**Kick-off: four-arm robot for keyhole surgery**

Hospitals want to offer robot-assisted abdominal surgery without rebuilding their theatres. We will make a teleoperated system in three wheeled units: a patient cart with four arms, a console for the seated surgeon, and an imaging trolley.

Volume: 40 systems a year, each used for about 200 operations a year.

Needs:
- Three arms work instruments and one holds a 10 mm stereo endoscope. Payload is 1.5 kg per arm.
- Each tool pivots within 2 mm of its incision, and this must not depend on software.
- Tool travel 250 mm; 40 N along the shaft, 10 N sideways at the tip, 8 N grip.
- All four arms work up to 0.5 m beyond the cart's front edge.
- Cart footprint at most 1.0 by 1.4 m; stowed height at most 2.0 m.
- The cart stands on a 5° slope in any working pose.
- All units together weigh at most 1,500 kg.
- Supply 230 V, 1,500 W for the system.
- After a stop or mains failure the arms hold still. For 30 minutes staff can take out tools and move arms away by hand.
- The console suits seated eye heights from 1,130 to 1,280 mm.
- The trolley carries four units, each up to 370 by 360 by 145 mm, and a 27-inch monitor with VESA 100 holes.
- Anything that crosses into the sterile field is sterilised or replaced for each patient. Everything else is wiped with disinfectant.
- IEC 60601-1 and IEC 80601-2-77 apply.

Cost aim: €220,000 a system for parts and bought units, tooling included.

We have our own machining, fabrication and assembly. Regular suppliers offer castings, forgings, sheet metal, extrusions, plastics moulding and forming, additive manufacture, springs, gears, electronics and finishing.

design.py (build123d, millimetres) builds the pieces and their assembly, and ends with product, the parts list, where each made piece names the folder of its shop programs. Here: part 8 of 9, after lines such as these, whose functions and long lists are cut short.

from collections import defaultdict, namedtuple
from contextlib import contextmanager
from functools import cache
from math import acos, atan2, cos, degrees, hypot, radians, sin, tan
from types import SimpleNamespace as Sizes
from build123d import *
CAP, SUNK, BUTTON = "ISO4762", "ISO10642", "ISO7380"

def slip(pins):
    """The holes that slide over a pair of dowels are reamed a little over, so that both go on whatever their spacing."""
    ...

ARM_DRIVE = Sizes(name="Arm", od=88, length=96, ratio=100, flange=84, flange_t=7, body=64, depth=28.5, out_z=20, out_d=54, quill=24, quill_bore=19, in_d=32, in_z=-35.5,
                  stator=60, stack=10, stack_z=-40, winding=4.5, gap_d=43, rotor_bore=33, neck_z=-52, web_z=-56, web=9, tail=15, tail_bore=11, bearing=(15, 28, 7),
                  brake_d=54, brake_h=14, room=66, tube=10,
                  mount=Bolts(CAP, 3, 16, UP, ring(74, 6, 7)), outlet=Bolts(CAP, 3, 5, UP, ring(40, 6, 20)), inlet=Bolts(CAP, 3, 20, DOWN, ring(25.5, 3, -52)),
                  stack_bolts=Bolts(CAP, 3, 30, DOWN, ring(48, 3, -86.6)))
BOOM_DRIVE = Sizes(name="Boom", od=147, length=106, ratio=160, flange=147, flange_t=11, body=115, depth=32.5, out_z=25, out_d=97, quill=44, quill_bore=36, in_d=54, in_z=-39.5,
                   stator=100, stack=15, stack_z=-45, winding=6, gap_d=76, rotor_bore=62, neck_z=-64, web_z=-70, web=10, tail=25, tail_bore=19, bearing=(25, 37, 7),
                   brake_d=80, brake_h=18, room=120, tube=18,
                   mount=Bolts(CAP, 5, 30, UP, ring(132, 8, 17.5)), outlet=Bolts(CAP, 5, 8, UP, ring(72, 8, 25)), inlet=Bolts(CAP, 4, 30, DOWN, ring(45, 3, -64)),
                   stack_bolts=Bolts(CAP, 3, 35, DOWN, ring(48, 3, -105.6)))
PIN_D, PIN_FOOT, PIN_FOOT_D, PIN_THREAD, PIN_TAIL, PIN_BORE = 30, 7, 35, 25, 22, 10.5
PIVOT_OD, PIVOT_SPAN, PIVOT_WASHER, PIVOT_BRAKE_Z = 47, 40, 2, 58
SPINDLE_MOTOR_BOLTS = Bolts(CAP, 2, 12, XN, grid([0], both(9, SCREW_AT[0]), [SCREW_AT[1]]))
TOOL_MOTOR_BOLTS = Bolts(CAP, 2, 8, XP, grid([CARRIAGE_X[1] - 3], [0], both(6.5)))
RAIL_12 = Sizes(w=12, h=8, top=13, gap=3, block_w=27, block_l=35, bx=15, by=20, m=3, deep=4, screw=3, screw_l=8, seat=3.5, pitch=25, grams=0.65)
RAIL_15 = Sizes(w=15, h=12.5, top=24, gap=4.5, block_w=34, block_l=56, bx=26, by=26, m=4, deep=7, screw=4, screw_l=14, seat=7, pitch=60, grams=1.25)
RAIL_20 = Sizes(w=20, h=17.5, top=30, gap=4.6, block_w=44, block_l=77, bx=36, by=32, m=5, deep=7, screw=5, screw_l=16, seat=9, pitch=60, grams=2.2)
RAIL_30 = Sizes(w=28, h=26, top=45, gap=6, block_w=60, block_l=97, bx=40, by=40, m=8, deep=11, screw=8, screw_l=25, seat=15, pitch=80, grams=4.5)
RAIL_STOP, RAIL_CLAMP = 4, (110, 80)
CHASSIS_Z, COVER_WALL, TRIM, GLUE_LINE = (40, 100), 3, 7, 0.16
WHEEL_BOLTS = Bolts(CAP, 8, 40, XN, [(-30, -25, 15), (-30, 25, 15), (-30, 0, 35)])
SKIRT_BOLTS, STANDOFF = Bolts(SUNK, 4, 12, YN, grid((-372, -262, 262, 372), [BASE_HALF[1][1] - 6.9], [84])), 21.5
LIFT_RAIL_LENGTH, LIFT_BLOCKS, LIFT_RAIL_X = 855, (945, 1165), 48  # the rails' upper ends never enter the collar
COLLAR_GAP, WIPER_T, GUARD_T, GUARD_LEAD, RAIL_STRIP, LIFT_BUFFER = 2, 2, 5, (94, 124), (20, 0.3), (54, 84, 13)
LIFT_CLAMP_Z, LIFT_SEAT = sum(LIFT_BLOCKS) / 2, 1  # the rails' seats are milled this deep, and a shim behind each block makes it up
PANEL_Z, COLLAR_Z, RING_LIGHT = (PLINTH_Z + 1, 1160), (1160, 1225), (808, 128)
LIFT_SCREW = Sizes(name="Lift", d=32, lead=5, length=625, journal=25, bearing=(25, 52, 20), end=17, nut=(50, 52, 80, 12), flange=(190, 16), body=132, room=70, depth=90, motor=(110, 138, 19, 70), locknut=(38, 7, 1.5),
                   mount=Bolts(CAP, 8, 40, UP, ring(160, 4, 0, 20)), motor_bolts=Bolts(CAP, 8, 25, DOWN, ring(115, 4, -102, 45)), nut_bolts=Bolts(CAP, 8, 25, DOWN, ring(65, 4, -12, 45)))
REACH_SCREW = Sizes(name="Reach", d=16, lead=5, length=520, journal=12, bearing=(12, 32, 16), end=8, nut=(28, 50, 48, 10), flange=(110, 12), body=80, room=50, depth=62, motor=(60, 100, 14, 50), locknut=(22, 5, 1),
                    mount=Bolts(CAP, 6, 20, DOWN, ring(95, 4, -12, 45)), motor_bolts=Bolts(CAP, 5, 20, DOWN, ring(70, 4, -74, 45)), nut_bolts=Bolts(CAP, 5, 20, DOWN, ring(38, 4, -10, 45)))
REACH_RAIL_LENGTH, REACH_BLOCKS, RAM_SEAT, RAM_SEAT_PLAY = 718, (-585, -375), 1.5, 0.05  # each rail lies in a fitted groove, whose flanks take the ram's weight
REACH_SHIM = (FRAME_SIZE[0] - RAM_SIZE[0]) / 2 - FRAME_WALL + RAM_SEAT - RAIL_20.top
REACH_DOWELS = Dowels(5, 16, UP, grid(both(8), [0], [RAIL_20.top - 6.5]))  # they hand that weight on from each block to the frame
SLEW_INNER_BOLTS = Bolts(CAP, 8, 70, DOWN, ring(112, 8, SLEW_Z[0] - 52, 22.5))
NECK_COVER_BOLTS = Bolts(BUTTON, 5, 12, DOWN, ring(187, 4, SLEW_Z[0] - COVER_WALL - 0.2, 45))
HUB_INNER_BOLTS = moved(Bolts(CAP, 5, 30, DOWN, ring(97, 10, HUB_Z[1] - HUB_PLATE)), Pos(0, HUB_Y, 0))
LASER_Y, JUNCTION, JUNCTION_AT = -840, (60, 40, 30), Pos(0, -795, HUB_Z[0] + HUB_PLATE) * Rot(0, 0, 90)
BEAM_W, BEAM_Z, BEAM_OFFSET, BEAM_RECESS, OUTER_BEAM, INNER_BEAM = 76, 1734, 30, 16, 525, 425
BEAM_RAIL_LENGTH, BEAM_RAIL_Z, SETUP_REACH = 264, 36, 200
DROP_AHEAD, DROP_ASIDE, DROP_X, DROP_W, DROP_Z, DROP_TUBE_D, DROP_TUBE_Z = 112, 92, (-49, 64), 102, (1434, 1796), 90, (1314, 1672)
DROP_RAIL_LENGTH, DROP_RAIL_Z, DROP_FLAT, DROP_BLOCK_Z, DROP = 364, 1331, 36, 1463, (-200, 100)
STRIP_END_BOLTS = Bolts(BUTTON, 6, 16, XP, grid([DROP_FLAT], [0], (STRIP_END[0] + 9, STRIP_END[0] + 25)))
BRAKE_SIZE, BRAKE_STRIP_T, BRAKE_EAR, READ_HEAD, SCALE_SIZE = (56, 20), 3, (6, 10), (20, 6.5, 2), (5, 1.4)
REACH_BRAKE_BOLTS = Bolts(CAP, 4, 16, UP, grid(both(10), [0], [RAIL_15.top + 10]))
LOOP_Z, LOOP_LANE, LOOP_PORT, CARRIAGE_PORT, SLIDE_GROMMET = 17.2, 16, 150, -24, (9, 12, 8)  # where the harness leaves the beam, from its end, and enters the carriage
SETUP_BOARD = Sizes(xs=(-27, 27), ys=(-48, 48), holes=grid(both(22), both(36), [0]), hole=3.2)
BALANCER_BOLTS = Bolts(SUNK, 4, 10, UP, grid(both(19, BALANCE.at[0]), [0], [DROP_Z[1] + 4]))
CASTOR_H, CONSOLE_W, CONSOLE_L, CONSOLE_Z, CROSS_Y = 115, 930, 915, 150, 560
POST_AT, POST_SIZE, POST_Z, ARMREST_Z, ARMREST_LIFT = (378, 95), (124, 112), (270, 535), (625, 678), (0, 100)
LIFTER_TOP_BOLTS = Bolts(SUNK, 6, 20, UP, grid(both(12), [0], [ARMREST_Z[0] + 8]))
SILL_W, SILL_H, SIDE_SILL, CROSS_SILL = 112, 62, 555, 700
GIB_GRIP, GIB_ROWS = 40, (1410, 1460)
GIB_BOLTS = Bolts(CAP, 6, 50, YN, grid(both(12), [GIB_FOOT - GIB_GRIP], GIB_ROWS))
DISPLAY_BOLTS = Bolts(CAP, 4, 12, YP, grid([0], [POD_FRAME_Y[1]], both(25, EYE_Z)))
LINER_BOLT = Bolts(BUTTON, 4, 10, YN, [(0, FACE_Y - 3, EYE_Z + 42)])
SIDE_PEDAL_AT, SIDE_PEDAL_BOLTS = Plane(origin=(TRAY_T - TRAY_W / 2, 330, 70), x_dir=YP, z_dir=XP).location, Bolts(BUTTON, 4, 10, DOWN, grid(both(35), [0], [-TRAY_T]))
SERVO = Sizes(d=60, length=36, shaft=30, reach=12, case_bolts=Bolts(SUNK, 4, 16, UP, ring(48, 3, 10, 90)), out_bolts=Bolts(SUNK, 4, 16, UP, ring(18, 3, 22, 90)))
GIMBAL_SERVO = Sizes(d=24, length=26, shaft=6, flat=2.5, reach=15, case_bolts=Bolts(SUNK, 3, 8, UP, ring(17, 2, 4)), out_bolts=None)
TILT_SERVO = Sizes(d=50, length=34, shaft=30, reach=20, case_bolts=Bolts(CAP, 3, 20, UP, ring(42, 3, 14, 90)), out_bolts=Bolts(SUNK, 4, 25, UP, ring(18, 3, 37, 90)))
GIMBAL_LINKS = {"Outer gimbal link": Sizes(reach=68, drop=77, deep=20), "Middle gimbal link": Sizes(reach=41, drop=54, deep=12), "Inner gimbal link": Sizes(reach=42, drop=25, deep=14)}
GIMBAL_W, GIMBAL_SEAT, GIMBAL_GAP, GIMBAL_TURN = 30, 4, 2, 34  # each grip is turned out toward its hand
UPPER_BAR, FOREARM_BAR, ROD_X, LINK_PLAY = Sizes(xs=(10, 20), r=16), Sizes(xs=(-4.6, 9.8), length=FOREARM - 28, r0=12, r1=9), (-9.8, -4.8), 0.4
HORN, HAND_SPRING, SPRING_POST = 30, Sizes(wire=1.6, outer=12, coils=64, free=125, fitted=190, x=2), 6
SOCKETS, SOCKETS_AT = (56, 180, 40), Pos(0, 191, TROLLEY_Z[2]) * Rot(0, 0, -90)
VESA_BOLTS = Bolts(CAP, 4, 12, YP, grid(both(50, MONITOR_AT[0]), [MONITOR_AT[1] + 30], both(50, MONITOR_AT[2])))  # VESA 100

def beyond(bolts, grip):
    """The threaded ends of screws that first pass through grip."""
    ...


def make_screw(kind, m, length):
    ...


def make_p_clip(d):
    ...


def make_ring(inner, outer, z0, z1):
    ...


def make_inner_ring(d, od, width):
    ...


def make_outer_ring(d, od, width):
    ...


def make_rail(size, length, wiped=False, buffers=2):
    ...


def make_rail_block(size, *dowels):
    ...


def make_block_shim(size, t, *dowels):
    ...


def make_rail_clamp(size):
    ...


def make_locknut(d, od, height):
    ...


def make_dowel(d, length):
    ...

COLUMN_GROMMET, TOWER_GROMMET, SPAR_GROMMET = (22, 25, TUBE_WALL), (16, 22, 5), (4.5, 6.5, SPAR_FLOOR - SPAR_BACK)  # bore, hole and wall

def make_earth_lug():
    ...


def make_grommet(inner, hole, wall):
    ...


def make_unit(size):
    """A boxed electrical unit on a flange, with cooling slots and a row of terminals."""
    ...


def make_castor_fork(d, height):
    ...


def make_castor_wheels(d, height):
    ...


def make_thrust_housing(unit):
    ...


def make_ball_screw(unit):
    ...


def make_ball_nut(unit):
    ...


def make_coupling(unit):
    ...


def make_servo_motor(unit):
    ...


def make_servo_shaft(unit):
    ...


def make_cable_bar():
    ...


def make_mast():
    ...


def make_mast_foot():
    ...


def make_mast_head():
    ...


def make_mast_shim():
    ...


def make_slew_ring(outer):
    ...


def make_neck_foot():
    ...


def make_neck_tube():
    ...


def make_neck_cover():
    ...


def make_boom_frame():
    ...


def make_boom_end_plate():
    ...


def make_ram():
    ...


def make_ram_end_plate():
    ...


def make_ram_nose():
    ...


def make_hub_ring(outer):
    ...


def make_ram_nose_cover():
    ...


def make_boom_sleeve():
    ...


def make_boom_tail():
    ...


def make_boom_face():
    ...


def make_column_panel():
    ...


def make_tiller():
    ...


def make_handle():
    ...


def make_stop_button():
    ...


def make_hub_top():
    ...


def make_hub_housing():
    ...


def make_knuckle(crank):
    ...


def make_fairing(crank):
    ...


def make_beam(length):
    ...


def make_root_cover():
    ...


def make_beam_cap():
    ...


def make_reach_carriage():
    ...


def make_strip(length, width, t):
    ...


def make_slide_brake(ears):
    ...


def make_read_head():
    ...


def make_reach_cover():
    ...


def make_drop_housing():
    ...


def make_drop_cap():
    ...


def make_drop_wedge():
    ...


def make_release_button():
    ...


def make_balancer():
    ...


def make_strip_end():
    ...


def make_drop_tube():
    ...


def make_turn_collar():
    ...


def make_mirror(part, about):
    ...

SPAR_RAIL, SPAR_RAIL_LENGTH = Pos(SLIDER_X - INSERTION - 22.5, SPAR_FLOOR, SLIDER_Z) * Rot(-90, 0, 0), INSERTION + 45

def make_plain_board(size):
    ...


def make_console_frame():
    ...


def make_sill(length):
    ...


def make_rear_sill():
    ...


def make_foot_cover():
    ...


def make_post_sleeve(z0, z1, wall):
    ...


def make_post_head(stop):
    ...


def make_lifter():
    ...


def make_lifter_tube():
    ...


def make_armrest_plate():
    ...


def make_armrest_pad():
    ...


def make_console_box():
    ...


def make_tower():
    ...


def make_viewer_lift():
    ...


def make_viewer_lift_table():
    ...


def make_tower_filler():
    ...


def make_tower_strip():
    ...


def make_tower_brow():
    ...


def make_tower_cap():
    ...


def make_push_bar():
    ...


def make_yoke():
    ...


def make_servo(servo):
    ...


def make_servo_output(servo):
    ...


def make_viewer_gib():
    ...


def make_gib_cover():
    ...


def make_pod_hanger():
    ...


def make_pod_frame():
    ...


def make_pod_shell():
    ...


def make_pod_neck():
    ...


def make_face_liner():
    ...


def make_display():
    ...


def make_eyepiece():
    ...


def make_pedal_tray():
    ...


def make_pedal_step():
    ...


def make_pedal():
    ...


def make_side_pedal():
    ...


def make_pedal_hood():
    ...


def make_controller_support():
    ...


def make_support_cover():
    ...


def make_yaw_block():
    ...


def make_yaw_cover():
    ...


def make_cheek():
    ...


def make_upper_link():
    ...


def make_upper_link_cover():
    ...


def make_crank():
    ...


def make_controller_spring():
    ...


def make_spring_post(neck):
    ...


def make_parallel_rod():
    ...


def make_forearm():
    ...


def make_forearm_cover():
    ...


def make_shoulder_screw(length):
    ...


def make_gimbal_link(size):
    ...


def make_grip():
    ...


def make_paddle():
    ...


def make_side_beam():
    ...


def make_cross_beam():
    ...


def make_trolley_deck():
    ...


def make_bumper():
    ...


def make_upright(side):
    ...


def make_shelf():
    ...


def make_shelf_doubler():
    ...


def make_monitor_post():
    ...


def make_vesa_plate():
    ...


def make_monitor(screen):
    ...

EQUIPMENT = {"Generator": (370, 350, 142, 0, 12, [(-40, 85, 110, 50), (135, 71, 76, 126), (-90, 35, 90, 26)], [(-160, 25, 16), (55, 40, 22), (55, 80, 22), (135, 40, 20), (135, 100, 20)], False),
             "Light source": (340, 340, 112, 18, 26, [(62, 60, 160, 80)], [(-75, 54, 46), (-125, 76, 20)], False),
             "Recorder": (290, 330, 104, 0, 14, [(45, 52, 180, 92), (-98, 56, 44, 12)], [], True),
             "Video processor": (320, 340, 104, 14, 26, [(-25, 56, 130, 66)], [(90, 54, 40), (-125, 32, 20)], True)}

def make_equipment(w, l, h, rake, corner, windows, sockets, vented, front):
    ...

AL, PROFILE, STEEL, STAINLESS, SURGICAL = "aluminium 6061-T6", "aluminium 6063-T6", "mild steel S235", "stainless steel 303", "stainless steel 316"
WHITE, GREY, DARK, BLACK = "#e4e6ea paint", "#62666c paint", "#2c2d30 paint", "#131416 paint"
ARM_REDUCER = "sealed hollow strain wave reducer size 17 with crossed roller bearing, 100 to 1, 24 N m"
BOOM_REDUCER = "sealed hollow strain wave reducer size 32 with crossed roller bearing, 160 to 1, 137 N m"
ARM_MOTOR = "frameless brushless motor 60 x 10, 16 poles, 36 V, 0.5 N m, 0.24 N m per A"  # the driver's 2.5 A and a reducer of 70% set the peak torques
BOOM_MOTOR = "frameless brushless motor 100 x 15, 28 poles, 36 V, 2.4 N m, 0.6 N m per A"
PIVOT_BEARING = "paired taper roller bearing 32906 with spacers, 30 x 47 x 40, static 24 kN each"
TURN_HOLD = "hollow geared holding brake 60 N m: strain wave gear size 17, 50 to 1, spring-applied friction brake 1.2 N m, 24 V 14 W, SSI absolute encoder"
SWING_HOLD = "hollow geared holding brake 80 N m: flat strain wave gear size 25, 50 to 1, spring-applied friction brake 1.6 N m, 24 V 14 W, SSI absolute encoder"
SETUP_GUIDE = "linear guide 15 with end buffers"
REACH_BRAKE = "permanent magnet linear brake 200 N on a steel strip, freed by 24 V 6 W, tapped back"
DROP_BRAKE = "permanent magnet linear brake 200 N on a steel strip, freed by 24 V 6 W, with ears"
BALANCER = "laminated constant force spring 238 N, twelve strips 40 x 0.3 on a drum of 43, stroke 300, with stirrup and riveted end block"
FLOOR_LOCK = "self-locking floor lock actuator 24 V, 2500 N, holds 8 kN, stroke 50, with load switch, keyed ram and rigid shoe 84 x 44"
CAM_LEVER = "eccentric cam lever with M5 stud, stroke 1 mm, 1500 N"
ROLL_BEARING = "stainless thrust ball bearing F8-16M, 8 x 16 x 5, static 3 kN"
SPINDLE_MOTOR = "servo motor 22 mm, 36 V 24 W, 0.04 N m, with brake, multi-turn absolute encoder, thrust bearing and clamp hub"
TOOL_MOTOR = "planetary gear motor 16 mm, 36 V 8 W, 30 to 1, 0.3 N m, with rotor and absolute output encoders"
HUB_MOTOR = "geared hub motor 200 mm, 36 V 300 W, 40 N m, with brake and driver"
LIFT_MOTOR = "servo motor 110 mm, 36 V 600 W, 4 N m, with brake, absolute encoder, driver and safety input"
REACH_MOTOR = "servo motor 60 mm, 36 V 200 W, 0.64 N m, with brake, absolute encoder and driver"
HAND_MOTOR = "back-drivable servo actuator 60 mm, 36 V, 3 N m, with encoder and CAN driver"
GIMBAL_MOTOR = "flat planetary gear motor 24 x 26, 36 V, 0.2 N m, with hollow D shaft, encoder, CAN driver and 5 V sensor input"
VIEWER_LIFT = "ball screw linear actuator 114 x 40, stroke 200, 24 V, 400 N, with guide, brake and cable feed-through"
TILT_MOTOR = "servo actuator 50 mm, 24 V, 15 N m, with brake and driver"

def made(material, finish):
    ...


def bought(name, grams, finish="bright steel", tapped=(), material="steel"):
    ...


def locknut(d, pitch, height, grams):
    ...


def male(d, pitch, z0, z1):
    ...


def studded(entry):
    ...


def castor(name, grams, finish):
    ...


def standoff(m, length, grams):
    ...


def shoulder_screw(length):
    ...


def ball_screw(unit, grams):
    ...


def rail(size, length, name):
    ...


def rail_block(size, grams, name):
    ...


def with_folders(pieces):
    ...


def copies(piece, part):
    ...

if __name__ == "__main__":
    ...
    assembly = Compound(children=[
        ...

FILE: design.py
        *copies("Column panel", make_column_panel()),  # Column panel
        *copies("Ring light", make_ring(RING_LIGHT[1] - 16, RING_LIGHT[1], 0, 3)),  # Ring light
        *copies("Tiller", make_tiller()),  # Tiller
        *copies("Handle", make_handle()),  # Handle
        *copies("Stop button", make_stop_button()),  # Stop button
        *copies("Mast", make_mast()),  # Mast
        *copies("Mast foot", make_mast_foot()),  # Mast foot
        *copies("Mast head", make_mast_head()),  # Mast head
        *copies("Mast shim", make_mast_shim()),  # Mast shim
        *copies("Cable bar", make_cable_bar()),  # Cable bar
        *copies("P-clip 7", make_p_clip(7)),  # P-clip 7
        *copies("P-clip 12", make_p_clip(12)),  # P-clip 12
        *copies("Lift rail", make_rail(RAIL_30, LIFT_RAIL_LENGTH, wiped=True)),  # Lift rail
        *copies("Rail cover strip", make_strip(LIFT_RAIL_LENGTH - RAIL_STOP, *RAIL_STRIP)),  # Rail cover strip
        *copies("Lift buffer", make_ring(*LIFT_BUFFER[:2], 0, LIFT_BUFFER[2])),  # Lift buffer
        *copies("Lift rail block", make_rail_block(RAIL_30)),  # Lift rail block
        *copies("Lift rail clamp", make_rail_clamp(RAIL_30)),  # Lift rail clamp
        *copies("Lift shim", make_block_shim(RAIL_30, LIFT_SEAT)),  # Lift shim
        *copies("Lift thrust housing", make_thrust_housing(LIFT_SCREW)),  # Lift thrust housing
        *copies("Lift thrust bearing outer ring", make_outer_ring(*LIFT_SCREW.bearing)),  # Lift thrust bearing outer ring
        *copies("Lift thrust bearing inner ring", make_inner_ring(*LIFT_SCREW.bearing)),  # Lift thrust bearing inner ring
        *copies("Lift screw", make_ball_screw(LIFT_SCREW)),  # Lift screw
        *copies("Lift nut", make_ball_nut(LIFT_SCREW)),  # Lift nut
        *copies("Lift locknut", make_locknut(25, 38, 7)),  # Lift locknut
        *copies("Lift coupling", make_coupling(LIFT_SCREW)),  # Lift coupling
        *copies("Lift motor", make_servo_motor(LIFT_SCREW)),  # Lift motor
        *copies("Lift motor shaft", make_servo_shaft(LIFT_SCREW)),  # Lift motor shaft
        *copies("Slewing bearing outer ring", make_slew_ring(True)),  # Slewing bearing outer ring
        *copies("Slewing bearing inner ring", make_slew_ring(False)),  # Slewing bearing inner ring
        *copies("Neck foot", make_neck_foot()),  # Neck foot
        *copies("Neck tube", make_neck_tube()),  # Neck tube
        *copies("Neck cover", make_neck_cover()),  # Neck cover
        *copies("Boom frame", make_boom_frame()),  # Boom frame
        *copies("Boom end plate", make_boom_end_plate()),  # Boom end plate
        *copies("Boom sleeve", make_boom_sleeve()),  # Boom sleeve
        *copies("Boom tail", make_boom_tail()),  # Boom tail
        *copies("Boom face", make_boom_face()),  # Boom face
        *copies("Ram", make_ram()),  # Ram
        *copies("Ram end plate", make_ram_end_plate()),  # Ram end plate
        *copies("Ram nose", make_ram_nose()),  # Ram nose
        *copies("Ram nose cover", make_ram_nose_cover()),  # Ram nose cover
        *copies("Reach rail", make_rail(RAIL_20, REACH_RAIL_LENGTH, buffers=1)),  # Reach rail
        *copies("Reach rail block", make_rail_block(RAIL_20, slip(REACH_DOWELS))),  # Reach rail block
        *copies("Reach shim", make_block_shim(RAIL_20, REACH_SHIM, REACH_DOWELS)),  # Reach shim
        *copies("Reach thrust housing", make_thrust_housing(REACH_SCREW)),  # Reach thrust housing
        *copies("Reach thrust bearing outer ring", make_outer_ring(*REACH_SCREW.bearing)),  # Reach thrust bearing outer ring
        *copies("Reach thrust bearing inner ring", make_inner_ring(*REACH_SCREW.bearing)),  # Reach thrust bearing inner ring
        *copies("Reach screw", make_ball_screw(REACH_SCREW)),  # Reach screw
        *copies("Reach nut", make_ball_nut(REACH_SCREW)),  # Reach nut
        *copies("Reach locknut", make_locknut(12, 22, 5)),  # Reach locknut
        *copies("Reach coupling", make_coupling(REACH_SCREW)),  # Reach coupling
        *copies("Reach motor", make_servo_motor(REACH_SCREW)),  # Reach motor
        *copies("Reach motor shaft", make_servo_shaft(REACH_SCREW)),  # Reach motor shaft
        *copies("Hub bearing outer ring", make_hub_ring(True)),  # Hub bearing outer ring
        *copies("Hub bearing inner ring", make_hub_ring(False)),  # Hub bearing inner ring
        *copies("Hub top", make_hub_top()),  # Hub top
        *copies("Hub housing", make_hub_housing()),  # Hub housing
        *copies("Junction box", make_unit(JUNCTION)),  # Junction box
        *copies("Aiming laser", make_dowel(12, 35)),  # Aiming laser
        *copies("Left knuckle", make_knuckle(1)),  # Left knuckle
        *copies("Right knuckle", make_knuckle(-1)),  # Right knuckle
        *copies("Right fairing", make_fairing(-1)),  # Right fairing
        *copies("Left fairing", make_fairing(1)),  # Left fairing
        *copies("Outer beam", make_beam(OUTER_BEAM)),  # Outer beam
        *copies("Inner beam", make_beam(INNER_BEAM)),  # Inner beam
        *copies("Beam cap", make_beam_cap()),  # Beam cap
        *copies("Root cover", make_root_cover()),  # Root cover
        *copies("Beam rail", make_rail(RAIL_15, BEAM_RAIL_LENGTH)),  # Beam rail
        *copies("Drop rail", make_rail(RAIL_15, DROP_RAIL_LENGTH)),  # Drop rail
        *copies("Setup rail block", make_rail_block(RAIL_15)),  # Setup rail block
        *copies("Reach brake", make_slide_brake(False)),  # Reach brake
        *copies("Reach brake strip", make_strip(BEAM_RAIL_LENGTH, BRAKE_SIZE[1], BRAKE_STRIP_T)),  # Reach brake strip
        *copies("Drop brake", make_slide_brake(True)),  # Drop brake
        *copies("Drop brake strip", make_strip(DROP_Z[1] - DROP_Z[0], BRAKE_SIZE[1], BRAKE_STRIP_T)),  # Drop brake strip
        *copies("Read head", make_read_head()),  # Read head
        *copies("Reach scale", make_strip(BEAM_RAIL_LENGTH, *SCALE_SIZE)),  # Reach scale
        *copies("Drop scale", make_strip(DROP_Z[1] - DROP_Z[0], *SCALE_SIZE)),  # Drop scale
        *copies("Setup board", make_plain_board(SETUP_BOARD)),  # Setup board
        *copies("Slide grommet", make_grommet(*SLIDE_GROMMET)),  # Slide grommet
        *copies("Reach carriage", make_reach_carriage()),  # Reach carriage
        *copies("Reach cover", make_reach_cover()),  # Reach cover
        *copies("Drop housing", make_drop_housing()),  # Drop housing
        *copies("Drop cap", make_drop_cap()),  # Drop cap
        *copies("Drop wedge", make_drop_wedge()),  # Drop wedge
        *copies("Column grommet", make_grommet(*COLUMN_GROMMET)),  # Column grommet
        *copies("Tower grommet", make_grommet(*TOWER_GROMMET)),  # Tower grommet
        *copies("Earth lug", make_earth_lug()),  # Earth lug
        *copies("Thumb stick", make_release_button()),  # Thumb stick
        *copies("Release button", make_release_button()),  # Release button
        *copies("Balance spring", make_balancer()),  # Balance spring
        *copies("Balance spring end", make_strip_end()),  # Balance spring end
        *copies("Drop tube", make_drop_tube()),  # Drop tube
        *copies("Turn collar", make_turn_collar()),  # Turn collar
        *copies("Console frame", make_console_frame()),  # Console frame
        *copies("Console castor fork", make_castor_fork(100, CASTOR_H)),  # Console castor fork
        *copies("Console castor wheels", make_castor_wheels(100, CASTOR_H)),  # Console castor wheels
        *copies("Side sill", make_sill(SIDE_SILL)),  # Side sill
        *copies("Cross sill", make_sill(CROSS_SILL)),  # Cross sill
        *copies("Rear sill", make_rear_sill()),  # Rear sill
        *copies("Left foot cover", make_mirror(make_foot_cover(), Plane.YZ)),  # Left foot cover
        *copies("Right foot cover", make_foot_cover()),  # Right foot cover
        *copies("Armrest post", make_post_sleeve(*POST_Z, 3)),  # Armrest post
        *copies("Post band", make_post_sleeve(POST_Z[1], POST_Z[1] + 8, 3)),  # Post band
        *copies("Post head", make_post_head(False)),  # Post head
        *copies("Stop post head", make_post_head(True)),  # Stop post head
        *copies("Armrest lifter", make_lifter()),  # Armrest lifter
        *copies("Armrest lifter tube", make_lifter_tube()),  # Armrest lifter tube
        *copies("Armrest plate", make_armrest_plate()),  # Armrest plate
        *copies("Armrest pad", make_armrest_pad()),  # Armrest pad
        *copies("Console box", make_console_box()),  # Console box
        *copies("Tower", make_tower()),  # Tower
        *copies("Tower filler", make_tower_filler()),  # Tower filler
        *copies("Viewer lift", make_viewer_lift()),  # Viewer lift
        *copies("Viewer lift table", make_viewer_lift_table()),  # Viewer lift table
        *copies("Tower strip", make_tower_strip()),  # Tower strip
        *copies("Tower brow", make_tower_brow()),  # Tower brow
        *copies("Tower cap", make_tower_cap()),  # Tower cap
        *copies("Push bar", make_push_bar()),  # Push bar
        *copies("Yoke", make_yoke()),  # Yoke
        *copies("Viewer gib", make_viewer_gib()),  # Viewer gib
        *copies("Gib cover", make_gib_cover()),  # Gib cover
        *copies("Tilt motor", make_servo(TILT_SERVO)),  # Tilt motor
        *copies("Tilt motor output", make_servo_output(TILT_SERVO)),  # Tilt motor output
        *copies("Pod hanger", make_pod_hanger()),  # Pod hanger
        *copies("Pod frame", make_pod_frame()),  # Pod frame
        *copies("Pod shell", make_pod_shell()),  # Pod shell
        *copies("Pod neck", make_pod_neck()),  # Pod neck
        *copies("Face liner", make_face_liner()),  # Face liner
        *copies("Display", make_display()),  # Display
        *copies("Eyepiece", make_eyepiece()),  # Eyepiece
        *copies("Head sensor", make_dowel(12, 16)),  # Head sensor
        *copies("Pedal tray", make_pedal_tray()),  # Pedal tray
        *copies("Pedal hood", make_pedal_hood()),  # Pedal hood
        *copies("Pedal step", make_pedal_step()),  # Pedal step
        *copies("Black pedal", make_pedal()),  # Black pedal
        *copies("Side pedal", make_side_pedal()),  # Side pedal
        *copies("Blue pedal", make_pedal()),  # Blue pedal
        *copies("Yellow pedal", make_pedal()),  # Yellow pedal
        *copies("Controller support", make_controller_support()),  # Controller support
        *copies("Support cover", make_support_cover()),  # Support cover
        *copies("Controller motor", make_servo(SERVO)),  # Controller motor
        *copies("Controller motor output", make_servo_output(SERVO)),  # Controller motor output
        *copies("Yaw block", make_yaw_block()),  # Yaw block
        *copies("Yaw cover", make_yaw_cover()),  # Yaw cover
        *copies("Cheek", make_cheek()),  # Cheek
        *copies("Upper link", make_upper_link()),  # Upper link
        *copies("Upper link cover", make_upper_link_cover()),  # Upper link cover
        *copies("Crank", make_crank()),  # Crank
        *copies("Controller spring", make_controller_spring()),  # Controller spring
        *copies("Short spring post", make_spring_post(20 + HAND_SPRING.x)),  # Short spring post
        *copies("Long spring post", make_spring_post(32 + HAND_SPRING.x)),  # Long spring post
        *copies("Parallel rod", make_parallel_rod()),  # Parallel rod
        *copies("Forearm", make_forearm()),  # Forearm
        *copies("Forearm cover", make_forearm_cover()),  # Forearm cover
        *copies("Short shoulder screw", make_shoulder_screw(ROD_X[1] - ROD_X[0] + LINK_PLAY)),  # Short shoulder screw
        *copies("Long shoulder screw", make_shoulder_screw(UPPER_BAR.xs[0] - FOREARM_BAR.xs[0] + LINK_PLAY / 2)),  # Long shoulder screw
        *copies("Gimbal motor", make_servo(GIMBAL_SERVO)),  # Gimbal motor
        *copies("Gimbal motor output", make_servo_output(GIMBAL_SERVO)),  # Gimbal motor output
        *copies("Outer gimbal link", make_gimbal_link(GIMBAL_LINKS["Outer gimbal link"])),  # Outer gimbal link
        *copies("Middle gimbal link", make_gimbal_link(GIMBAL_LINKS["Middle gimbal link"])),  # Middle gimbal link
        *copies("Inner gimbal link", make_gimbal_link(GIMBAL_LINKS["Inner gimbal link"])),  # Inner gimbal link
        *copies("Grip", make_grip()),  # Grip
        *copies("Paddle", make_paddle()),  # Paddle
        *copies("Grip sensor", make_dowel(5, 6)),  # Grip sensor
        *copies("Grip magnet", make_dowel(6, 3)),  # Grip magnet
        *copies("Side beam", make_side_beam()),  # Side beam
        *copies("Cross beam", make_cross_beam()),  # Cross beam
        *copies("Trolley deck", make_trolley_deck()),  # Trolley deck
        *copies("Bumper", make_bumper()),  # Bumper
        *copies("Trolley castor fork", make_castor_fork(100, CASTOR_H)),  # Trolley castor fork
        *copies("Trolley castor wheels", make_castor_wheels(100, CASTOR_H)),  # Trolley castor wheels
        *copies("Left upright", make_upright(-1)),  # Left upright
        *copies("Right upright", make_upright(1)),  # Right upright
        *copies("Shelf", make_shelf()),  # Shelf
        *copies("Shelf doubler", make_shelf_doubler()),  # Shelf doubler
        *copies("Monitor post", make_monitor_post()),  # Monitor post
        *copies("VESA plate", make_vesa_plate()),  # VESA plate
        *copies("Monitor", make_monitor(False)),  # Monitor
        *copies("Monitor screen", make_monitor(True)),  # Monitor screen
        *copies("Socket strip", make_unit(SOCKETS)),  # Socket strip
        *copies("Generator", make_equipment(*EQUIPMENT["Generator"], False)),  # Generator
        *copies("Generator front", make_equipment(*EQUIPMENT["Generator"], True)),  # Generator front
        *copies("Light source", make_equipment(*EQUIPMENT["Light source"], False)),  # Light source
        *copies("Light source front", make_equipment(*EQUIPMENT["Light source"], True)),  # Light source front
        *copies("Recorder", make_equipment(*EQUIPMENT["Recorder"], False)),  # Recorder
        *copies("Recorder front", make_equipment(*EQUIPMENT["Recorder"], True)),  # Recorder front
        *copies("Video processor", make_equipment(*EQUIPMENT["Video processor"], False)),  # Video processor
        *copies("Video processor front", make_equipment(*EQUIPMENT["Video processor"], True)),  # Video processor front
        *copies("Button screw M3x6", make_screw(BUTTON, 3, 6)),  # Button screw M3x6
        *copies("Button screw M4x10", make_screw(BUTTON, 4, 10)),  # Button screw M4x10
        *copies("Button screw M5x12", make_screw(BUTTON, 5, 12)),  # Button screw M5x12
        *copies("Button screw M6x16", make_screw(BUTTON, 6, 16)),  # Button screw M6x16
        *copies("Button screw M8x16", make_screw(BUTTON, 8, 16)),  # Button screw M8x16
        *copies("Cap screw M2x8", make_screw(CAP, 2, 8)),  # Cap screw M2x8
        *copies("Cap screw M2x12", make_screw(CAP, 2, 12)),  # Cap screw M2x12
        *copies("Cap screw M2.5x6", make_screw(CAP, 2.5, 6)),  # Cap screw M2.5x6
        *copies("Cap screw M2.5x25", make_screw(CAP, 2.5, 25)),  # Cap screw M2.5x25
        *copies("Cap screw M3x8", make_screw(CAP, 3, 8)),  # Cap screw M3x8
        *copies("Cap screw M3x12", make_screw(CAP, 3, 12)),  # Cap screw M3x12
        *copies("Cap screw M3x16", make_screw(CAP, 3, 16)),  # Cap screw M3x16
        *copies("Cap screw M3x20", make_screw(CAP, 3, 20)),  # Cap screw M3x20
        *copies("Cap screw M3x30", make_screw(CAP, 3, 30)),  # Cap screw M3x30
        *copies("Cap screw M3x35", make_screw(CAP, 3, 35)),  # Cap screw M3x35
        *copies("Cap screw M4x12", make_screw(CAP, 4, 12)),  # Cap screw M4x12
        *copies("Cap screw M4x14", make_screw(CAP, 4, 14)),  # Cap screw M4x14
        *copies("Cap screw M4x16", make_screw(CAP, 4, 16)),  # Cap screw M4x16
        *copies("Cap screw M4x20", make_screw(CAP, 4, 20)),  # Cap screw M4x20
        *copies("Cap screw M4x25", make_screw(CAP, 4, 25)),  # Cap screw M4x25
        *copies("Cap screw M4x30", make_screw(CAP, 4, 30)),  # Cap screw M4x30
        *copies("Cap screw M4x50", make_screw(CAP, 4, 50)),  # Cap screw M4x50
        *copies("Cap screw M5x12", make_screw(CAP, 5, 12)),  # Cap screw M5x12
        *copies("Cap screw M5x16", make_screw(CAP, 5, 16)),  # Cap screw M5x16
        *copies("Cap screw M5x20", make_screw(CAP, 5, 20)),  # Cap screw M5x20
        *copies("Cap screw M5x25", make_screw(CAP, 5, 25)),  # Cap screw M5x25
        *copies("Cap screw M5x30", make_screw(CAP, 5, 30)),  # Cap screw M5x30
        *copies("Cap screw M5x40", make_screw(CAP, 5, 40)),  # Cap screw M5x40
        *copies("Cap screw M5x55", make_screw(CAP, 5, 55)),  # Cap screw M5x55
        *copies("Cap screw M6x20", make_screw(CAP, 6, 20)),  # Cap screw M6x20
        *copies("Cap screw M6x50", make_screw(CAP, 6, 50)),  # Cap screw M6x50
        *copies("Cap screw M8x25", make_screw(CAP, 8, 25)),  # Cap screw M8x25
        *copies("Cap screw M8x40", make_screw(CAP, 8, 40)),  # Cap screw M8x40
        *copies("Cap screw M8x70", make_screw(CAP, 8, 70)),  # Cap screw M8x70
        *copies("Cap screw M10x65", make_screw(CAP, 10, 65)),  # Cap screw M10x65
        *copies("Cap screw M12x40", make_screw(CAP, 12, 40)),  # Cap screw M12x40
        *copies("Countersunk screw M2.5x8", make_screw(SUNK, 2.5, 8)),  # Countersunk screw M2.5x8
        *copies("Countersunk screw M3x8", make_screw(SUNK, 3, 8)),  # Countersunk screw M3x8
        *copies("Countersunk screw M3x12", make_screw(SUNK, 3, 12)),  # Countersunk screw M3x12
        *copies("Countersunk screw M4x10", make_screw(SUNK, 4, 10)),  # Countersunk screw M4x10
        *copies("Countersunk screw M4x12", make_screw(SUNK, 4, 12)),  # Countersunk screw M4x12
        *copies("Countersunk screw M4x16", make_screw(SUNK, 4, 16)),  # Countersunk screw M4x16
        *copies("Countersunk screw M4x20", make_screw(SUNK, 4, 20)),  # Countersunk screw M4x20
        *copies("Countersunk screw M4x25", make_screw(SUNK, 4, 25)),  # Countersunk screw M4x25
        *copies("Countersunk screw M6x20", make_screw(SUNK, 6, 20)),  # Countersunk screw M6x20
        *copies("Countersunk screw M8x25", make_screw(SUNK, 8, 25)),  # Countersunk screw M8x25
        *copies("Countersunk screw M8x35", make_screw(SUNK, 8, 35)),  # Countersunk screw M8x35
        *copies("Countersunk screw M10x25", make_screw(SUNK, 10, 25)),  # Countersunk screw M10x25
    ])

    product = {
        "name": "Four-arm laparoscopic surgical robot",
        "yearly": 40,
        "pieces": with_folders({
            "Arm drive housing": made(AL, WHITE),
            "Pitch housing": made(AL, WHITE),
            "Boom drive housing": made(AL, "aluminium"),
            "Arm reducer housing": bought(ARM_REDUCER, 680, "grey steel"),
            "Arm reducer output": bought(ARM_REDUCER, 200, tapped=[ARM_DRIVE.outlet]),
            "Arm wave generator": bought(ARM_REDUCER, 120, tapped=[beyond(ARM_DRIVE.inlet, 16.5)]),
            "Boom reducer housing": bought(BOOM_REDUCER, 3200, "grey steel"),
            "Boom reducer output": bought(BOOM_REDUCER, 900, tapped=[BOOM_DRIVE.outlet]),
            "Boom wave generator": bought(BOOM_REDUCER, 260, tapped=[beyond(BOOM_DRIVE.inlet, 24.5)]),
            "Arm motor stator": bought(ARM_MOTOR, 140, "copper"),
            "Arm motor rotor": bought(ARM_MOTOR, 54),
            "Boom motor stator": bought(BOOM_MOTOR, 480, "copper"),
            "Boom motor rotor": bought(BOOM_MOTOR, 170),
            "Arm rotor shaft": made(STAINLESS, "stainless steel"),
            "Boom rotor shaft": made(STAINLESS, "stainless steel"),
            "Arm tail bearing outer ring": {"bought": "BEARING 6902"},
            "Arm tail bearing inner ring": {"bought": "BEARING 6902"},
            "Boom tail bearing outer ring": {"bought": "BEARING 6805"},
            "Boom tail bearing inner ring": {"bought": "BEARING 6805"},
            "Arm brake": bought("slim spring-applied brake 0.8 N m, 36 V 7 W, bore 15", 170, "zinc steel"),
            "Arm brake hub": bought("slim spring-applied brake 0.8 N m, 36 V 7 W, bore 15", 25, "blackened steel"),
            "Boom brake": bought("slim spring-applied brake 2.5 N m, 36 V 11 W, bore 25", 520, "zinc steel"),
            "Boom brake hub": bought("slim spring-applied brake 2.5 N m, 36 V 11 W, bore 25", 55, "blackened steel"),
            "Arm rotor encoder": bought("encoder ring 15 x 26 x 4, sintered NdFeB N38, 8 poles on its face", 11, "blackened steel"),
            "Boom rotor encoder": bought("encoder ring 25 x 36 x 4, sintered NdFeB N38, 14 poles on its face", 16, "blackened steel"),
            "Arm output encoder": bought("reflective absolute code disc on hub 10 x 33 x 3, 19 bit", 6, "aluminium", material=AL),
            "Boom output encoder": bought("reflective absolute code disc on hub 18 x 33 x 3, 19 bit", 5, "aluminium", material=AL),
            "Arm cable tube": made(AL, "aluminium"),
            "Boom cable tube": made(AL, "aluminium"),
            "Driver board": made("FR4", "green plastic"),
            "Swing pin": {**made("alloy steel 42CrMo4", "blackened steel"), **male(PIN_THREAD, 1.5, PIN_FOOT + PIVOT_SPAN + PIVOT_WASHER, PIN_FOOT + PIVOT_SPAN + PIVOT_WASHER + 8)},
            "Turn pin": {**made("steel C45", "blackened steel"), **male(PIN_THREAD, 1.5, PIN_FOOT + PIVOT_SPAN + PIVOT_WASHER, PIN_FOOT + PIVOT_SPAN + PIVOT_WASHER + 8)},
            "Pivot bearing outer ring": bought(PIVOT_BEARING, 130),
            "Pivot bearing inner ring": bought(PIVOT_BEARING, 85),
            "Pivot washer": bought("support washer DIN 988 25 x 35 x 2", 7),
            "Pivot locknut": locknut(PIN_THREAD, 1.5, 7, 28),
            "Setup brake": bought(TURN_HOLD, 760, "zinc steel"),
            "Setup brake hub": bought(TURN_HOLD, 85, "blackened steel"),
            "Swing brake": bought(SWING_HOLD, 850, "zinc steel"),
            "Swing brake hub": bought(SWING_HOLD, 140, "blackened steel"),
            "Swing stop pin": bought("hardened oversize dowel pin 10 x 20", 12),
            "Turn stop pin": bought("hardened oversize dowel pin 10 x 24", 15),
            "Strap stud": bought("anchor stud 5 x 3.5 of a stainless drive belt", 0.5),
            "Dowel pin 3x8": bought("hardened dowel pin 3 m6 x 8, steel, ISO 8734", 0.4),
            "Dowel pin 3x16": bought("hardened dowel pin 3 m6 x 16, steel, ISO 8734", 0.9),
            "Dowel pin 4x12": bought("hardened dowel pin 4 m6 x 12, steel, ISO 8734", 1.2),
            "Dowel pin 5x16": bought("hardened dowel pin 5 m6 x 16, steel, ISO 8734", 2.4),
            "Elbow": made(AL, WHITE),
            "Elbow cover": made("PA12", WHITE),
            "Shoulder strut": made(STEEL, "zinc steel"),
            "Front shoulder shell": made("PA12", WHITE),
            "Rear shoulder shell": made("PA12", WHITE),
            "Yaw bracket": made(AL, WHITE),
            "Nose cover": made("PA12", WHITE),
            "Barrel cap": made("PA12", WHITE),
            "First link tray": made(AL, WHITE),
            "Drive link tray": made(AL, WHITE),
            "Outer link tray": made(AL, WHITE),
            "First link lid": made(AL, WHITE),
            "Drive link lid": made(AL, WHITE),
            "Outer link lid": made(AL, WHITE),
            "First link strap": {**bought("sixteen-ply stainless drive belt 6.4 x 0.8, 3.6 kN, with two studs and tensioner, 928 long", 36), "flexible": True},
            "Drive link strap": {**bought("sixteen-ply stainless drive belt 6.4 x 0.8, 3.6 kN, with two studs and tensioner, 748 long", 29), "flexible": True},
            "Outer link strap": {**bought("sixteen-ply stainless drive belt 6.4 x 0.8, 3.6 kN, with two studs and tensioner, 702 long", 30), "flexible": True},
            "Link bearing outer ring": bought("slim crossed roller bearing 40 x 65 x 10, sealed, 10.6 kN", 100),
            "Link bearing inner ring": bought("slim crossed roller bearing 40 x 65 x 10, sealed, 10.6 kN", 45),
            "Presser ring": made("stainless steel 304", "stainless steel"),
            "Hub pulley": made("aluminium 7075-T6", "aluminium"),
            "Pitch pulley": made("aluminium 7075-T6", "aluminium"),
            "Motor pulley": made("aluminium 7075-T6", "aluminium"),
            "Anchor pulley": made("aluminium 7075-T6", "aluminium"),
            "Anchor plate": made(STAINLESS, "stainless steel"),
            "Spar": made(AL, WHITE),
            "Spar lug": made(AL, WHITE),
            "Spar cover": made("aluminium 5052-H32", WHITE),
            "Status light": bought("LED arc light, green, 36 V 0.3 W", 2, "#7fe08a plastic", material="PC"),
            "Spar rail": rail(RAIL_12, SPAR_RAIL_LENGTH, "miniature linear guide 12 with end buffers"),
            "Spar rail block": rail_block(RAIL_12, 34, "miniature linear guide 12 with end buffers"),
            "Screw block": made(AL, "aluminium"),
            "Screw bearing outer ring": {"bought": "BEARING 686"},
            "Screw bearing inner ring": {"bought": "BEARING 686"},
            "Insertion motor": bought(SPINDLE_MOTOR, 125, "blackened steel", [beyond(SPINDLE_MOTOR_BOLTS, 8)]),
            "Insertion motor shaft": bought(SPINDLE_MOTOR, 15),
            "Insertion screw": bought("miniature ball screw 8 x 2, thread 340 long", 135),
            "Insertion nut": bought("miniature ball screw 8 x 2, thread 340 long", 19),
            "Slider": made(AL, "aluminium"),
            "Carriage frame": made(AL, "aluminium"),
            "Carriage cover": made("PA12", WHITE),
            "Clutch key": bought("sealed membrane key 26 x 14, self-adhesive, 3.3 V", 1, "black plastic", material="PC"),
            "Carriage board": made("FR4", "green plastic"),
            "Tool motor": bought(TOOL_MOTOR, 60, "blackened steel", [beyond(TOOL_MOTOR_BOLTS, 5)]),
            "Tool motor shaft": bought(TOOL_MOTOR, 2),
            "Coupling spring": made("stainless steel 304", "stainless steel"),
            "Sterile adapter": made("PC", "black plastic"),
            "Adapter floor": made("PC", "black plastic"),
            "Adapter disc": made("acetal (POM)", "white plastic"),
            "Cannula clamp": made(AL, DARK),
            "Cannula jaw": made(STAINLESS, "stainless steel"),
            "Cam lever stud": {**bought(CAM_LEVER, 7), **male(5, 0.8, -12, -29)},
            "Cam lever": bought(CAM_LEVER, 22, "blackened steel"),
            "Cannula bowl": made(SURGICAL, "stainless steel"),
            "Cannula sleeve": made("PA6-GF30", "black plastic"),
            "Instrument cannula": made(SURGICAL, "stainless steel"),
            "Endoscope cannula": made(SURGICAL, "stainless steel"),
            "Instrument cannula seal": bought("disposable silicone cannula seal 8 mm with stopcock", 9, "white silicone", material="silicone"),
            "Endoscope cannula seal": bought("disposable silicone cannula seal 10 mm with stopcock", 9, "white silicone", material="silicone"),
            "Spar grommet": bought("sleeve grommet 4.5 x 6.5 x 7", 0.2, "black rubber", material="rubber"),
            "Instrument base": made("acetal (POM)", "black plastic"),
            "Endoscope base": made("acetal (POM)", "black plastic"),

            "Instrument cover": made("PA12", "white plastic"),
            "Endoscope cover": made("PA12", "black plastic"),
            "Instrument roll pulley": made(STAINLESS, "stainless steel"),
            "Endoscope roll pulley": made(STAINLESS, "stainless steel"),
            "Spool": made(STAINLESS, "stainless steel"),
            "Roll spool": made(STAINLESS, "stainless steel"),
            "Tension collar": made(STAINLESS, "stainless steel"),
            "Set screw M3x3": {"bought": "ISO4026 M3x3"},
            "Instrument shaft": made(SURGICAL, "stainless steel"),
            "Shaft insulation": bought("PEEK heat-shrink insulating tube 8 x 0.25, 5 kV", 4, "light grey plastic"),
            "HF pin": bought("monopolar electrosurgery terminal pin 4 mm, 3 kV 1 A, with solder tail", 1.2, "brass"),
            "Idler block": made("PA12", "white plastic"),
            "Roll bearing shaft washer": bought(ROLL_BEARING, 2.4),
            "Roll bearing housing washer": bought(ROLL_BEARING, 1.6),
            "Idler": bought("miniature stainless wire pulley 4.8 x 0.8, bore 1.5", 0.1),
            "Shaft seal": bought("silicone six-wire seal plug 6 x 6", 0.2, "white silicone", material="silicone"),
            "Clevis": made(SURGICAL, "stainless steel"),
            "Wrist link": made(SURGICAL, "stainless steel"),
            "Jaw": made("stainless steel 420", "stainless steel"),
            "Wrist pin": bought("stainless oversize dowel pin 1.5 x 7.5", 0.1),
            "Jaw pin": bought("stainless oversize dowel pin 1.5 x 5.5", 0.1),
            "Endoscope": bought("stereo endoscope 10 mm, 0 degrees", 210),
            "Camera head": bought("stereo camera head with clamp coupler", 220, "black plastic"),
            "Chassis": made(STEEL, DARK),
            "Castor plate": made(STEEL, DARK),
            "Cart castor fork": castor("heavy twin-wheel castor 75, M12 stem, 300 kg", 700, "grey steel"),
            "Cart castor wheels": bought("heavy twin-wheel castor 75, M12 stem, 300 kg", 600, "dark grey plastic"),
            "Stabiliser": bought(FLOOR_LOCK, 1600, "grey steel"),
            "Stabiliser foot": bought(FLOOR_LOCK, 800),
            "Wheel bracket": made(STEEL, "zinc steel"),
            "Hub motor": bought(HUB_MOTOR, 1200, tapped=[beyond(WHEEL_BOLTS, 30)]),
            "Drive wheel": bought(HUB_MOTOR, 6200, "dark grey plastic"),
            "Battery": bought("sealed lead battery pack 36 V 26 Ah with fuse", 25000, "dark grey plastic"),
            "Power supply": bought("medical power supply and charger, 230 V to 36 V 25 A and 24 V 10 A", 2600, "aluminium"),
            "Computer": bought("fanless real-time computer 24 V 40 W with two terminated CAN FD ports and fibre ports", 1900, "blackened steel"),
            "Contactor": bought("safety contactor 36 V 50 A, 36 V coil, with braking shunt", 450, "grey plastic"),
            "Converter": bought("medical DC-DC converter, 36 V to 24 V 20 A, with fused outputs", 900, "aluminium"),
            "Mains inlet": bought("filtered IEC C14 inlet box 230 V 10 A with switch, fuse, link socket and video socket", 380, "black plastic"),
            "Safety board": made("FR4", "green plastic"),
            "Insert M3": {"bought": "INSERT M3x6"},
            "Insert M5": {"bought": "INSERT M5x10"},
            "Board spacer": bought("nylon spacer 3.2 x 6 x 8", 0.2, "white plastic", material="PA6"),
            "Cover post": studded(made(AL, "aluminium")),
            "Box post": studded(made(AL, "aluminium")),
            "Skirt standoff": standoff(SKIRT_BOLTS.m, STANDOFF, 7),
            "Lift post": studded(made("free-cutting steel 11SMnPb30", "zinc steel")),
            "Base skirt": made("ABS", DARK),
            "Base shell": made("ABS", WHITE),
            "Plinth band": made("ABS", BLACK),
            "Plinth top": made("ABS", WHITE),
            "Column foot": made(STEEL, WHITE),
            "Column": made(STEEL, WHITE),
            "Column collar": made("PA12", BLACK),
            "Mast wiper": made("rubber NBR", "black rubber"),
            "Collar guard": bought("pressure-sensitive safety mat 5 mm, cut to outline, four-wire, 24 V, trips at 20 N", 190, "black rubber", material="TPU"),
            "Column panel": made("acrylic", "black plastic"),
            "Ring light": bought("LED ring light 128 mm, 24 V 2 W", 20, "#5fe0d0 plastic", material="PC"),
            "Tiller": made("PA12", WHITE),
            "Handle": made("acetal (POM)", "black plastic"),
            "Stop button": bought("emergency stop button 22 mm, twist release, 2 NC, with clamp ring", 60, "red plastic", material="PC"),
            "Mast": made(STEEL, "#b9bcc6 paint"),
            "Mast foot": made(STEEL, "zinc steel"),
            "Mast head": made(AL, DARK),
            "Mast shim": bought("laminated peel shim 134 x 24 x 1.5", 33),
            "Cable bar": made(AL, "aluminium"),
            "P-clip 7": bought("plastic-dipped steel cable clamp for a 7 mm cable, one M5 hole", 5, "zinc steel"),
            "P-clip 12": bought("plastic-dipped steel cable clamp for a 12 mm bundle, one M5 hole", 7, "zinc steel"),
            "Lift rail": rail(RAIL_30, LIFT_RAIL_LENGTH, "linear guide 30 with two blocks and end buffers"),
            "Rail cover strip": bought("self-adhesive stainless cover strip 20 x 0.3 for linear guide 30", 40),
            "Lift buffer": bought("polyurethane buffer ring 54 x 84 x 13", 50, "black rubber", material="TPU"),
            "Lift rail block": rail_block(RAIL_30, 880, "linear guide 30 with two blocks and end buffers"),
            "Lift rail clamp": rail_block(RAIL_30, 1700, "spring-applied rail clamp for guide 30, 2000 N, freed by 36 V 20 W"),
            "Lift shim": bought("laminated peel shim 60 x 60 x 1", 26),
            "Lift thrust housing": made(AL, "aluminium"),
            "Lift thrust bearing outer ring": bought("double row angular contact bearing 25 x 52 x 20", 120),
            "Lift thrust bearing inner ring": bought("double row angular contact bearing 25 x 52 x 20", 60),
            "Lift screw": ball_screw(LIFT_SCREW, 3800),
            "Lift nut": bought(ball_screw(LIFT_SCREW, 0)["bought"], 620),
            "Lift locknut": locknut(25, 1.5, 7, 28),
            "Lift coupling": bought("keyed clamp coupling 19 x 17", 140, "aluminium"),
            "Lift motor": bought(LIFT_MOTOR, 6300, "blackened steel"),
            "Lift motor shaft": bought(LIFT_MOTOR, 180),
            "Slewing bearing outer ring": bought("crossed roller slewing bearing 90 x 210 x 25, eight holes", 3040, tapped=[beyond(NECK_COVER_BOLTS, COVER_WALL)]),
            "Slewing bearing inner ring": bought("crossed roller slewing bearing 90 x 210 x 25, eight holes", 1860, tapped=[beyond(SLEW_INNER_BOLTS, 52)]),
            "Neck foot": made(AL, "aluminium"),
            "Neck tube": made(AL, "aluminium"),
            "Neck cover": made("HDPE", "#e4e6ea plastic"),
            "Boom frame": made(AL, "aluminium"),
            "Boom end plate": made(AL, "aluminium"),
            "Boom sleeve": made(PROFILE, WHITE),
            "Boom tail": made("PA12", WHITE),
            "Boom face": made("ABS", DARK),
            "Ram": made(AL, BLACK),
            "Ram end plate": made(AL, "aluminium"),
            "Ram nose": made("aluminium 7075-T6", "aluminium"),
            "Ram nose cover": made("PA12", BLACK),
            "Reach rail": rail(RAIL_20, REACH_RAIL_LENGTH, "linear guide 20 with two blocks, reamed for dowels, and an end buffer"),
            "Reach rail block": rail_block(RAIL_20, 300, "linear guide 20 with two blocks, reamed for dowels, and an end buffer"),
            "Reach shim": bought("laminated peel shim 56 x 44 x 2.5", 46),
            "Reach thrust housing": made(AL, "aluminium"),
            "Reach thrust bearing outer ring": bought("double row angular contact bearing 12 x 32 x 16", 40),
            "Reach thrust bearing inner ring": bought("double row angular contact bearing 12 x 32 x 16", 18),
            "Reach screw": ball_screw(REACH_SCREW, 800),
            "Reach nut": bought(ball_screw(REACH_SCREW, 0)["bought"], 220),
            "Reach locknut": locknut(12, 1, 5, 8),
            "Reach coupling": bought("keyed clamp coupling 14 x 8", 60, "aluminium"),
            "Reach motor": bought(REACH_MOTOR, 1400, "blackened steel"),
            "Reach motor shaft": bought(REACH_MOTOR, 70),
            "Hub bearing outer ring": bought("crossed roller slewing bearing 80 x 165 x 22, holes to order, static 50.9 kN", 1479),
            "Hub bearing inner ring": bought("crossed roller slewing bearing 80 x 165 x 22, holes to order, static 50.9 kN", 1121, tapped=[beyond(HUB_INNER_BOLTS, 13)]),
            "Hub top": made("aluminium 7075-T6", WHITE),
            "Hub housing": made(AL, WHITE),
            "Junction box": bought("four-way CAN repeater and power junction box, 120 ohms on each port, 36 V 20 A and 24 V 10 A, with fuses", 140, "grey plastic"),
            "Aiming laser": bought("cross-line laser module 12 mm, 24 V 1 mW", 15, "brass"),
            "Left knuckle": made(AL, WHITE),
            "Right knuckle": made(AL, WHITE),
            "Right fairing": made("PA12", WHITE),
            "Left fairing": made("PA12", WHITE),
            "Outer beam": made(PROFILE, WHITE),
            "Inner beam": made(PROFILE, WHITE),
            "Beam cap": made("PA12", WHITE),
            "Root cover": made("PA12", WHITE),
            "Beam rail": rail(RAIL_15, BEAM_RAIL_LENGTH, SETUP_GUIDE),
            "Drop rail": rail(RAIL_15, DROP_RAIL_LENGTH, SETUP_GUIDE),
            "Setup rail block": rail_block(RAIL_15, 210, SETUP_GUIDE),
            "Reach brake": bought(REACH_BRAKE, 150, "zinc steel", [beyond(REACH_BRAKE_BOLTS, 10)]),
            "Reach brake strip": bought(REACH_BRAKE, 124),
            "Drop brake": bought(DROP_BRAKE, 155, "zinc steel"),
            "Drop brake strip": bought(DROP_BRAKE, 170),
            "Read head": bought("absolute linear encoder read head, SSI, 3.3 V", 8, "black plastic", material="PC"),
            "Reach scale": bought("coded scale tape 5 x 1.4, 264 long", 8, "blackened steel"),
            "Drop scale": bought("coded scale tape 5 x 1.4, 362 long", 11, "blackened steel"),
            "Setup board": made("FR4", "green plastic"),
            "Slide grommet": bought("strain relief grommet 9 x 12 x 8", 0.6, "black rubber", material="rubber"),
            "Reach carriage": made(AL, "aluminium"),
            "Reach cover": made("PA12", WHITE),
            "Drop housing": made(PROFILE, WHITE),
            "Drop cap": made(AL, WHITE),
            "Drop wedge": made("PA12", WHITE),
            "Column grommet": bought("sleeve grommet 22 x 25 x 10", 5, "black rubber", material="rubber"),
            "Tower grommet": bought("sleeve grommet 16 x 22 x 5", 2, "black rubber", material="rubber"),
            "Earth lug": bought("serrated earth ring terminal M5", 2, "brass", material="brass"),
            "Thumb stick": bought("two-axis Hall thumb stick 12 mm, 24 V, spring centred, with clamp ring", 12, "black plastic", material="PC"),
            "Release button": bought("push button 12 mm, 24 V, with clamp ring", 8, "red plastic", material="PC"),
            "Balance spring": bought(BALANCER, 870, tapped=[beyond(BALANCER_BOLTS, 4)]),
            "Balance spring end": bought(BALANCER, 110, tapped=[beyond(STRIP_END_BOLTS, 3.5)]),
            "Drop tube": made(PROFILE, GREY),
            "Turn collar": made(AL, WHITE),
            "Console frame": made(STEEL, DARK),
            "Console castor fork": castor("twin-wheel castor 100, M12 stem, with brake, black", 350, "black plastic"),
            "Console castor wheels": bought("twin-wheel castor 100, M12 stem, with brake, black", 330, "black plastic"),
            "Side sill": made(PROFILE, WHITE),
            "Cross sill": made(PROFILE, WHITE),
            "Rear sill": made(AL, WHITE),
            "Left foot cover": made("PA12", WHITE),
            "Right foot cover": made("PA12", WHITE),
            "Armrest post": made(PROFILE, WHITE),
            "Post band": made("PA12", "#7d786c paint"),
            "Post head": made("PA12", WHITE),
            "Stop post head": made("PA12", WHITE),
            "Armrest lifter": bought("self-locking lifting column actuator 24 V, 400 N, stroke 100", 2400, "aluminium"),
            "Armrest lifter tube": bought("self-locking lifting column actuator 24 V, 400 N, stroke 100", 700, "aluminium", [beyond(LIFTER_TOP_BOLTS, 11)]),
            "Armrest plate": made(STEEL, DARK),
            "Armrest pad": made("foam", "#2c2d30 plastic"),
            "Console box": made("ABS", DARK),
            "Tower": made(PROFILE, WHITE),
            "Tower filler": made(PROFILE, WHITE),
            "Viewer lift": bought(VIEWER_LIFT, 3200, WHITE),
            "Viewer lift table": bought(VIEWER_LIFT, 500, WHITE, [beyond(GIB_BOLTS, GIB_GRIP)]),
            "Tower strip": made("ABS", "black plastic"),
            "Tower brow": made("ABS", "black plastic"),
            "Tower cap": made("PA12", WHITE),
            "Push bar": made("PA12", BLACK),
            "Yoke": made(STEEL, WHITE),
            "Viewer gib": made(AL, "aluminium"),
            "Gib cover": made("PA12", WHITE),
            "Tilt motor": bought(TILT_MOTOR, 330, "blackened steel", [beyond(TILT_SERVO.case_bolts, 14)]),
            "Tilt motor output": bought(TILT_MOTOR, 110, tapped=[beyond(TILT_SERVO.out_bolts, 17)]),
            "Pod hanger": made(AL, "aluminium"),
            "Pod frame": made(AL, "aluminium"),
            "Pod shell": made("HDPE", "#e4e6ea plastic"),
            "Pod neck": made("PA12", WHITE),
            "Face liner": made("PA12", DARK),
            "Display": bought("full HD eye display with folded optics, 24 V 8 W", 650, "black plastic", [beyond(DISPLAY_BOLTS, 6), beyond(LINER_BOLT, 3)]),
            "Eyepiece": bought("eyepiece 36 mm", 55, "grey steel", material="glass"),
            "Head sensor": bought("infrared presence sensor 12 mm, 24 V", 6, "black plastic", material="PC"),
            "Pedal tray": made(STEEL, GREY),
            "Pedal hood": made("PA12", BLACK),
            "Pedal step": made(PROFILE, GREY),
            "Black pedal": bought("sealed foot switch 24 V, black", 180, "black plastic", material="ABS"),
            "Side pedal": bought("sealed kick switch 24 V, black", 120, "black plastic", [SIDE_PEDAL_BOLTS], "ABS"),
            "Blue pedal": bought("sealed foot switch 24 V, blue", 180, "#2f7fa8 plastic", material="ABS"),
            "Yellow pedal": bought("sealed foot switch 24 V, yellow", 180, "#d2b01e plastic", material="ABS"),
            "Controller support": made(AL, "aluminium"),
            "Support cover": made("PA12", WHITE),
            "Controller motor": bought(HAND_MOTOR, 380, WHITE, [beyond(SERVO.case_bolts, 10)]),
            "Controller motor output": bought(HAND_MOTOR, 60, tapped=[beyond(SERVO.out_bolts, 10)]),
            "Yaw block": made(AL, "aluminium"),
            "Yaw cover": made("PA12", WHITE),
            "Cheek": made(AL, WHITE),
            "Upper link": made(AL, WHITE),
            "Upper link cover": made("PA12", WHITE),
            "Crank": made(AL, WHITE),
            "Controller spring": made("spring steel", "spring steel"),
            "Short spring post": bought("grooved spring anchor pin with neck 6 x 28", 6),
            "Long spring post": bought("grooved spring anchor pin with neck 6 x 40", 9),
            "Parallel rod": made(AL, DARK),
            "Forearm": made(AL, WHITE),
            "Forearm cover": made("PA12", WHITE),
            "Short shoulder screw": shoulder_screw(ROD_X[1] - ROD_X[0] + LINK_PLAY),
            "Long shoulder screw": shoulder_screw(UPPER_BAR.xs[0] - FOREARM_BAR.xs[0] + LINK_PLAY / 2),
            "Gimbal motor": bought(GIMBAL_MOTOR, 38, WHITE, [beyond(GIMBAL_SERVO.case_bolts, GIMBAL_SEAT)]),
            "Gimbal motor output": bought(GIMBAL_MOTOR, 5),
            "Outer gimbal link": made("PA12", WHITE),
            "Middle gimbal link": made("PA12", WHITE),
            "Inner gimbal link": made("PA12", WHITE),
            "Grip": made("PA12", DARK),
            "Paddle": made("PA12", DARK),
            "Grip sensor": bought("linear Hall sensor 5 mm, 5 V", 1, "black plastic", material="PC"),
            "Grip magnet": {"bought": "MAGNET 6x3"},
            "Side beam": made(STEEL, WHITE),
            "Cross beam": made(STEEL, WHITE),
            "Trolley deck": made(STEEL, WHITE),
            "Bumper": made("PA12", "white paint"),
            "Trolley castor fork": castor("twin-wheel castor 100, M12 stem, with brake, white", 350, "grey plastic"),
            "Trolley castor wheels": bought("twin-wheel castor 100, M12 stem, with brake, white", 330, "white plastic"),
            "Left upright": made(PROFILE, WHITE),
            "Right upright": made(PROFILE, WHITE),
            "Shelf": made("steel DC01", WHITE),
            "Shelf doubler": made(STEEL, WHITE),
            "Monitor post": made(AL, DARK),
            "VESA plate": made(STEEL, DARK),
            "Monitor": bought("27 inch medical monitor, 230 V 60 W, VESA 100", 7000, "light grey plastic", [beyond(VESA_BOLTS, 4)], "ABS"),
            "Monitor screen": bought("27 inch medical monitor, 230 V 60 W, VESA 100", 1800, "black plastic", material="glass"),
            "Socket strip": bought("medical socket strip, 230 V 10 A, with switch, fuse and five IEC outlets", 600, "black plastic"),
            "Generator": bought("electrosurgical generator, 230 V 400 W", 8500, "light grey paint"),
            "Generator front": bought("electrosurgical generator, 230 V 400 W", 700, "#9aa0b8 plastic"),
            "Light source": bought("endoscope light source, 230 V 150 W", 6500, "light grey paint"),
            "Light source front": bought("endoscope light source, 230 V 150 W", 500, "#33365c plastic"),
            "Recorder": bought("medical video recorder, 230 V 60 W", 5000, "grey paint"),
            "Recorder front": bought("medical video recorder, 230 V 60 W", 400, "#7c828c plastic"),
            "Video processor": bought("stereo video processor, 230 V 100 W", 6000, "light grey paint"),
            "Video processor front": bought("stereo video processor, 230 V 100 W", 500, "#2f3c80 plastic"),
            "Button screw M3x6": {"bought": "ISO7380 M3x6"},
            "Button screw M4x10": {"bought": "ISO7380 M4x10"},
            "Button screw M5x12": {"bought": "ISO7380 M5x12"},
            "Button screw M6x16": {"bought": "ISO7380 M6x16"},
            "Button screw M8x16": {"bought": "ISO7380 M8x16"},
            "Cap screw M2x8": {"bought": "ISO4762 M2x8"},
            "Cap screw M2x12": {"bought": "ISO4762 M2x12"},
            "Cap screw M2.5x6": {"bought": "ISO4762 M2.5x6"},
            "Cap screw M2.5x25": {"bought": "ISO4762 M2.5x25"},
            "Cap screw M3x8": {"bought": "ISO4762 M3x8"},
            "Cap screw M3x12": {"bought": "ISO4762 M3x12"},
            "Cap screw M3x16": {"bought": "ISO4762 M3x16"},
            "Cap screw M3x20": {"bought": "ISO4762 M3x20"},
            "Cap screw M3x30": {"bought": "ISO4762 M3x30"},
            "Cap screw M3x35": {"bought": "ISO4762 M3x35"},
            "Cap screw M4x12": {"bought": "ISO4762 M4x12"},
            "Cap screw M4x14": {"bought": "ISO4762 M4x14"},
            "Cap screw M4x16": {"bought": "ISO4762 M4x16"},
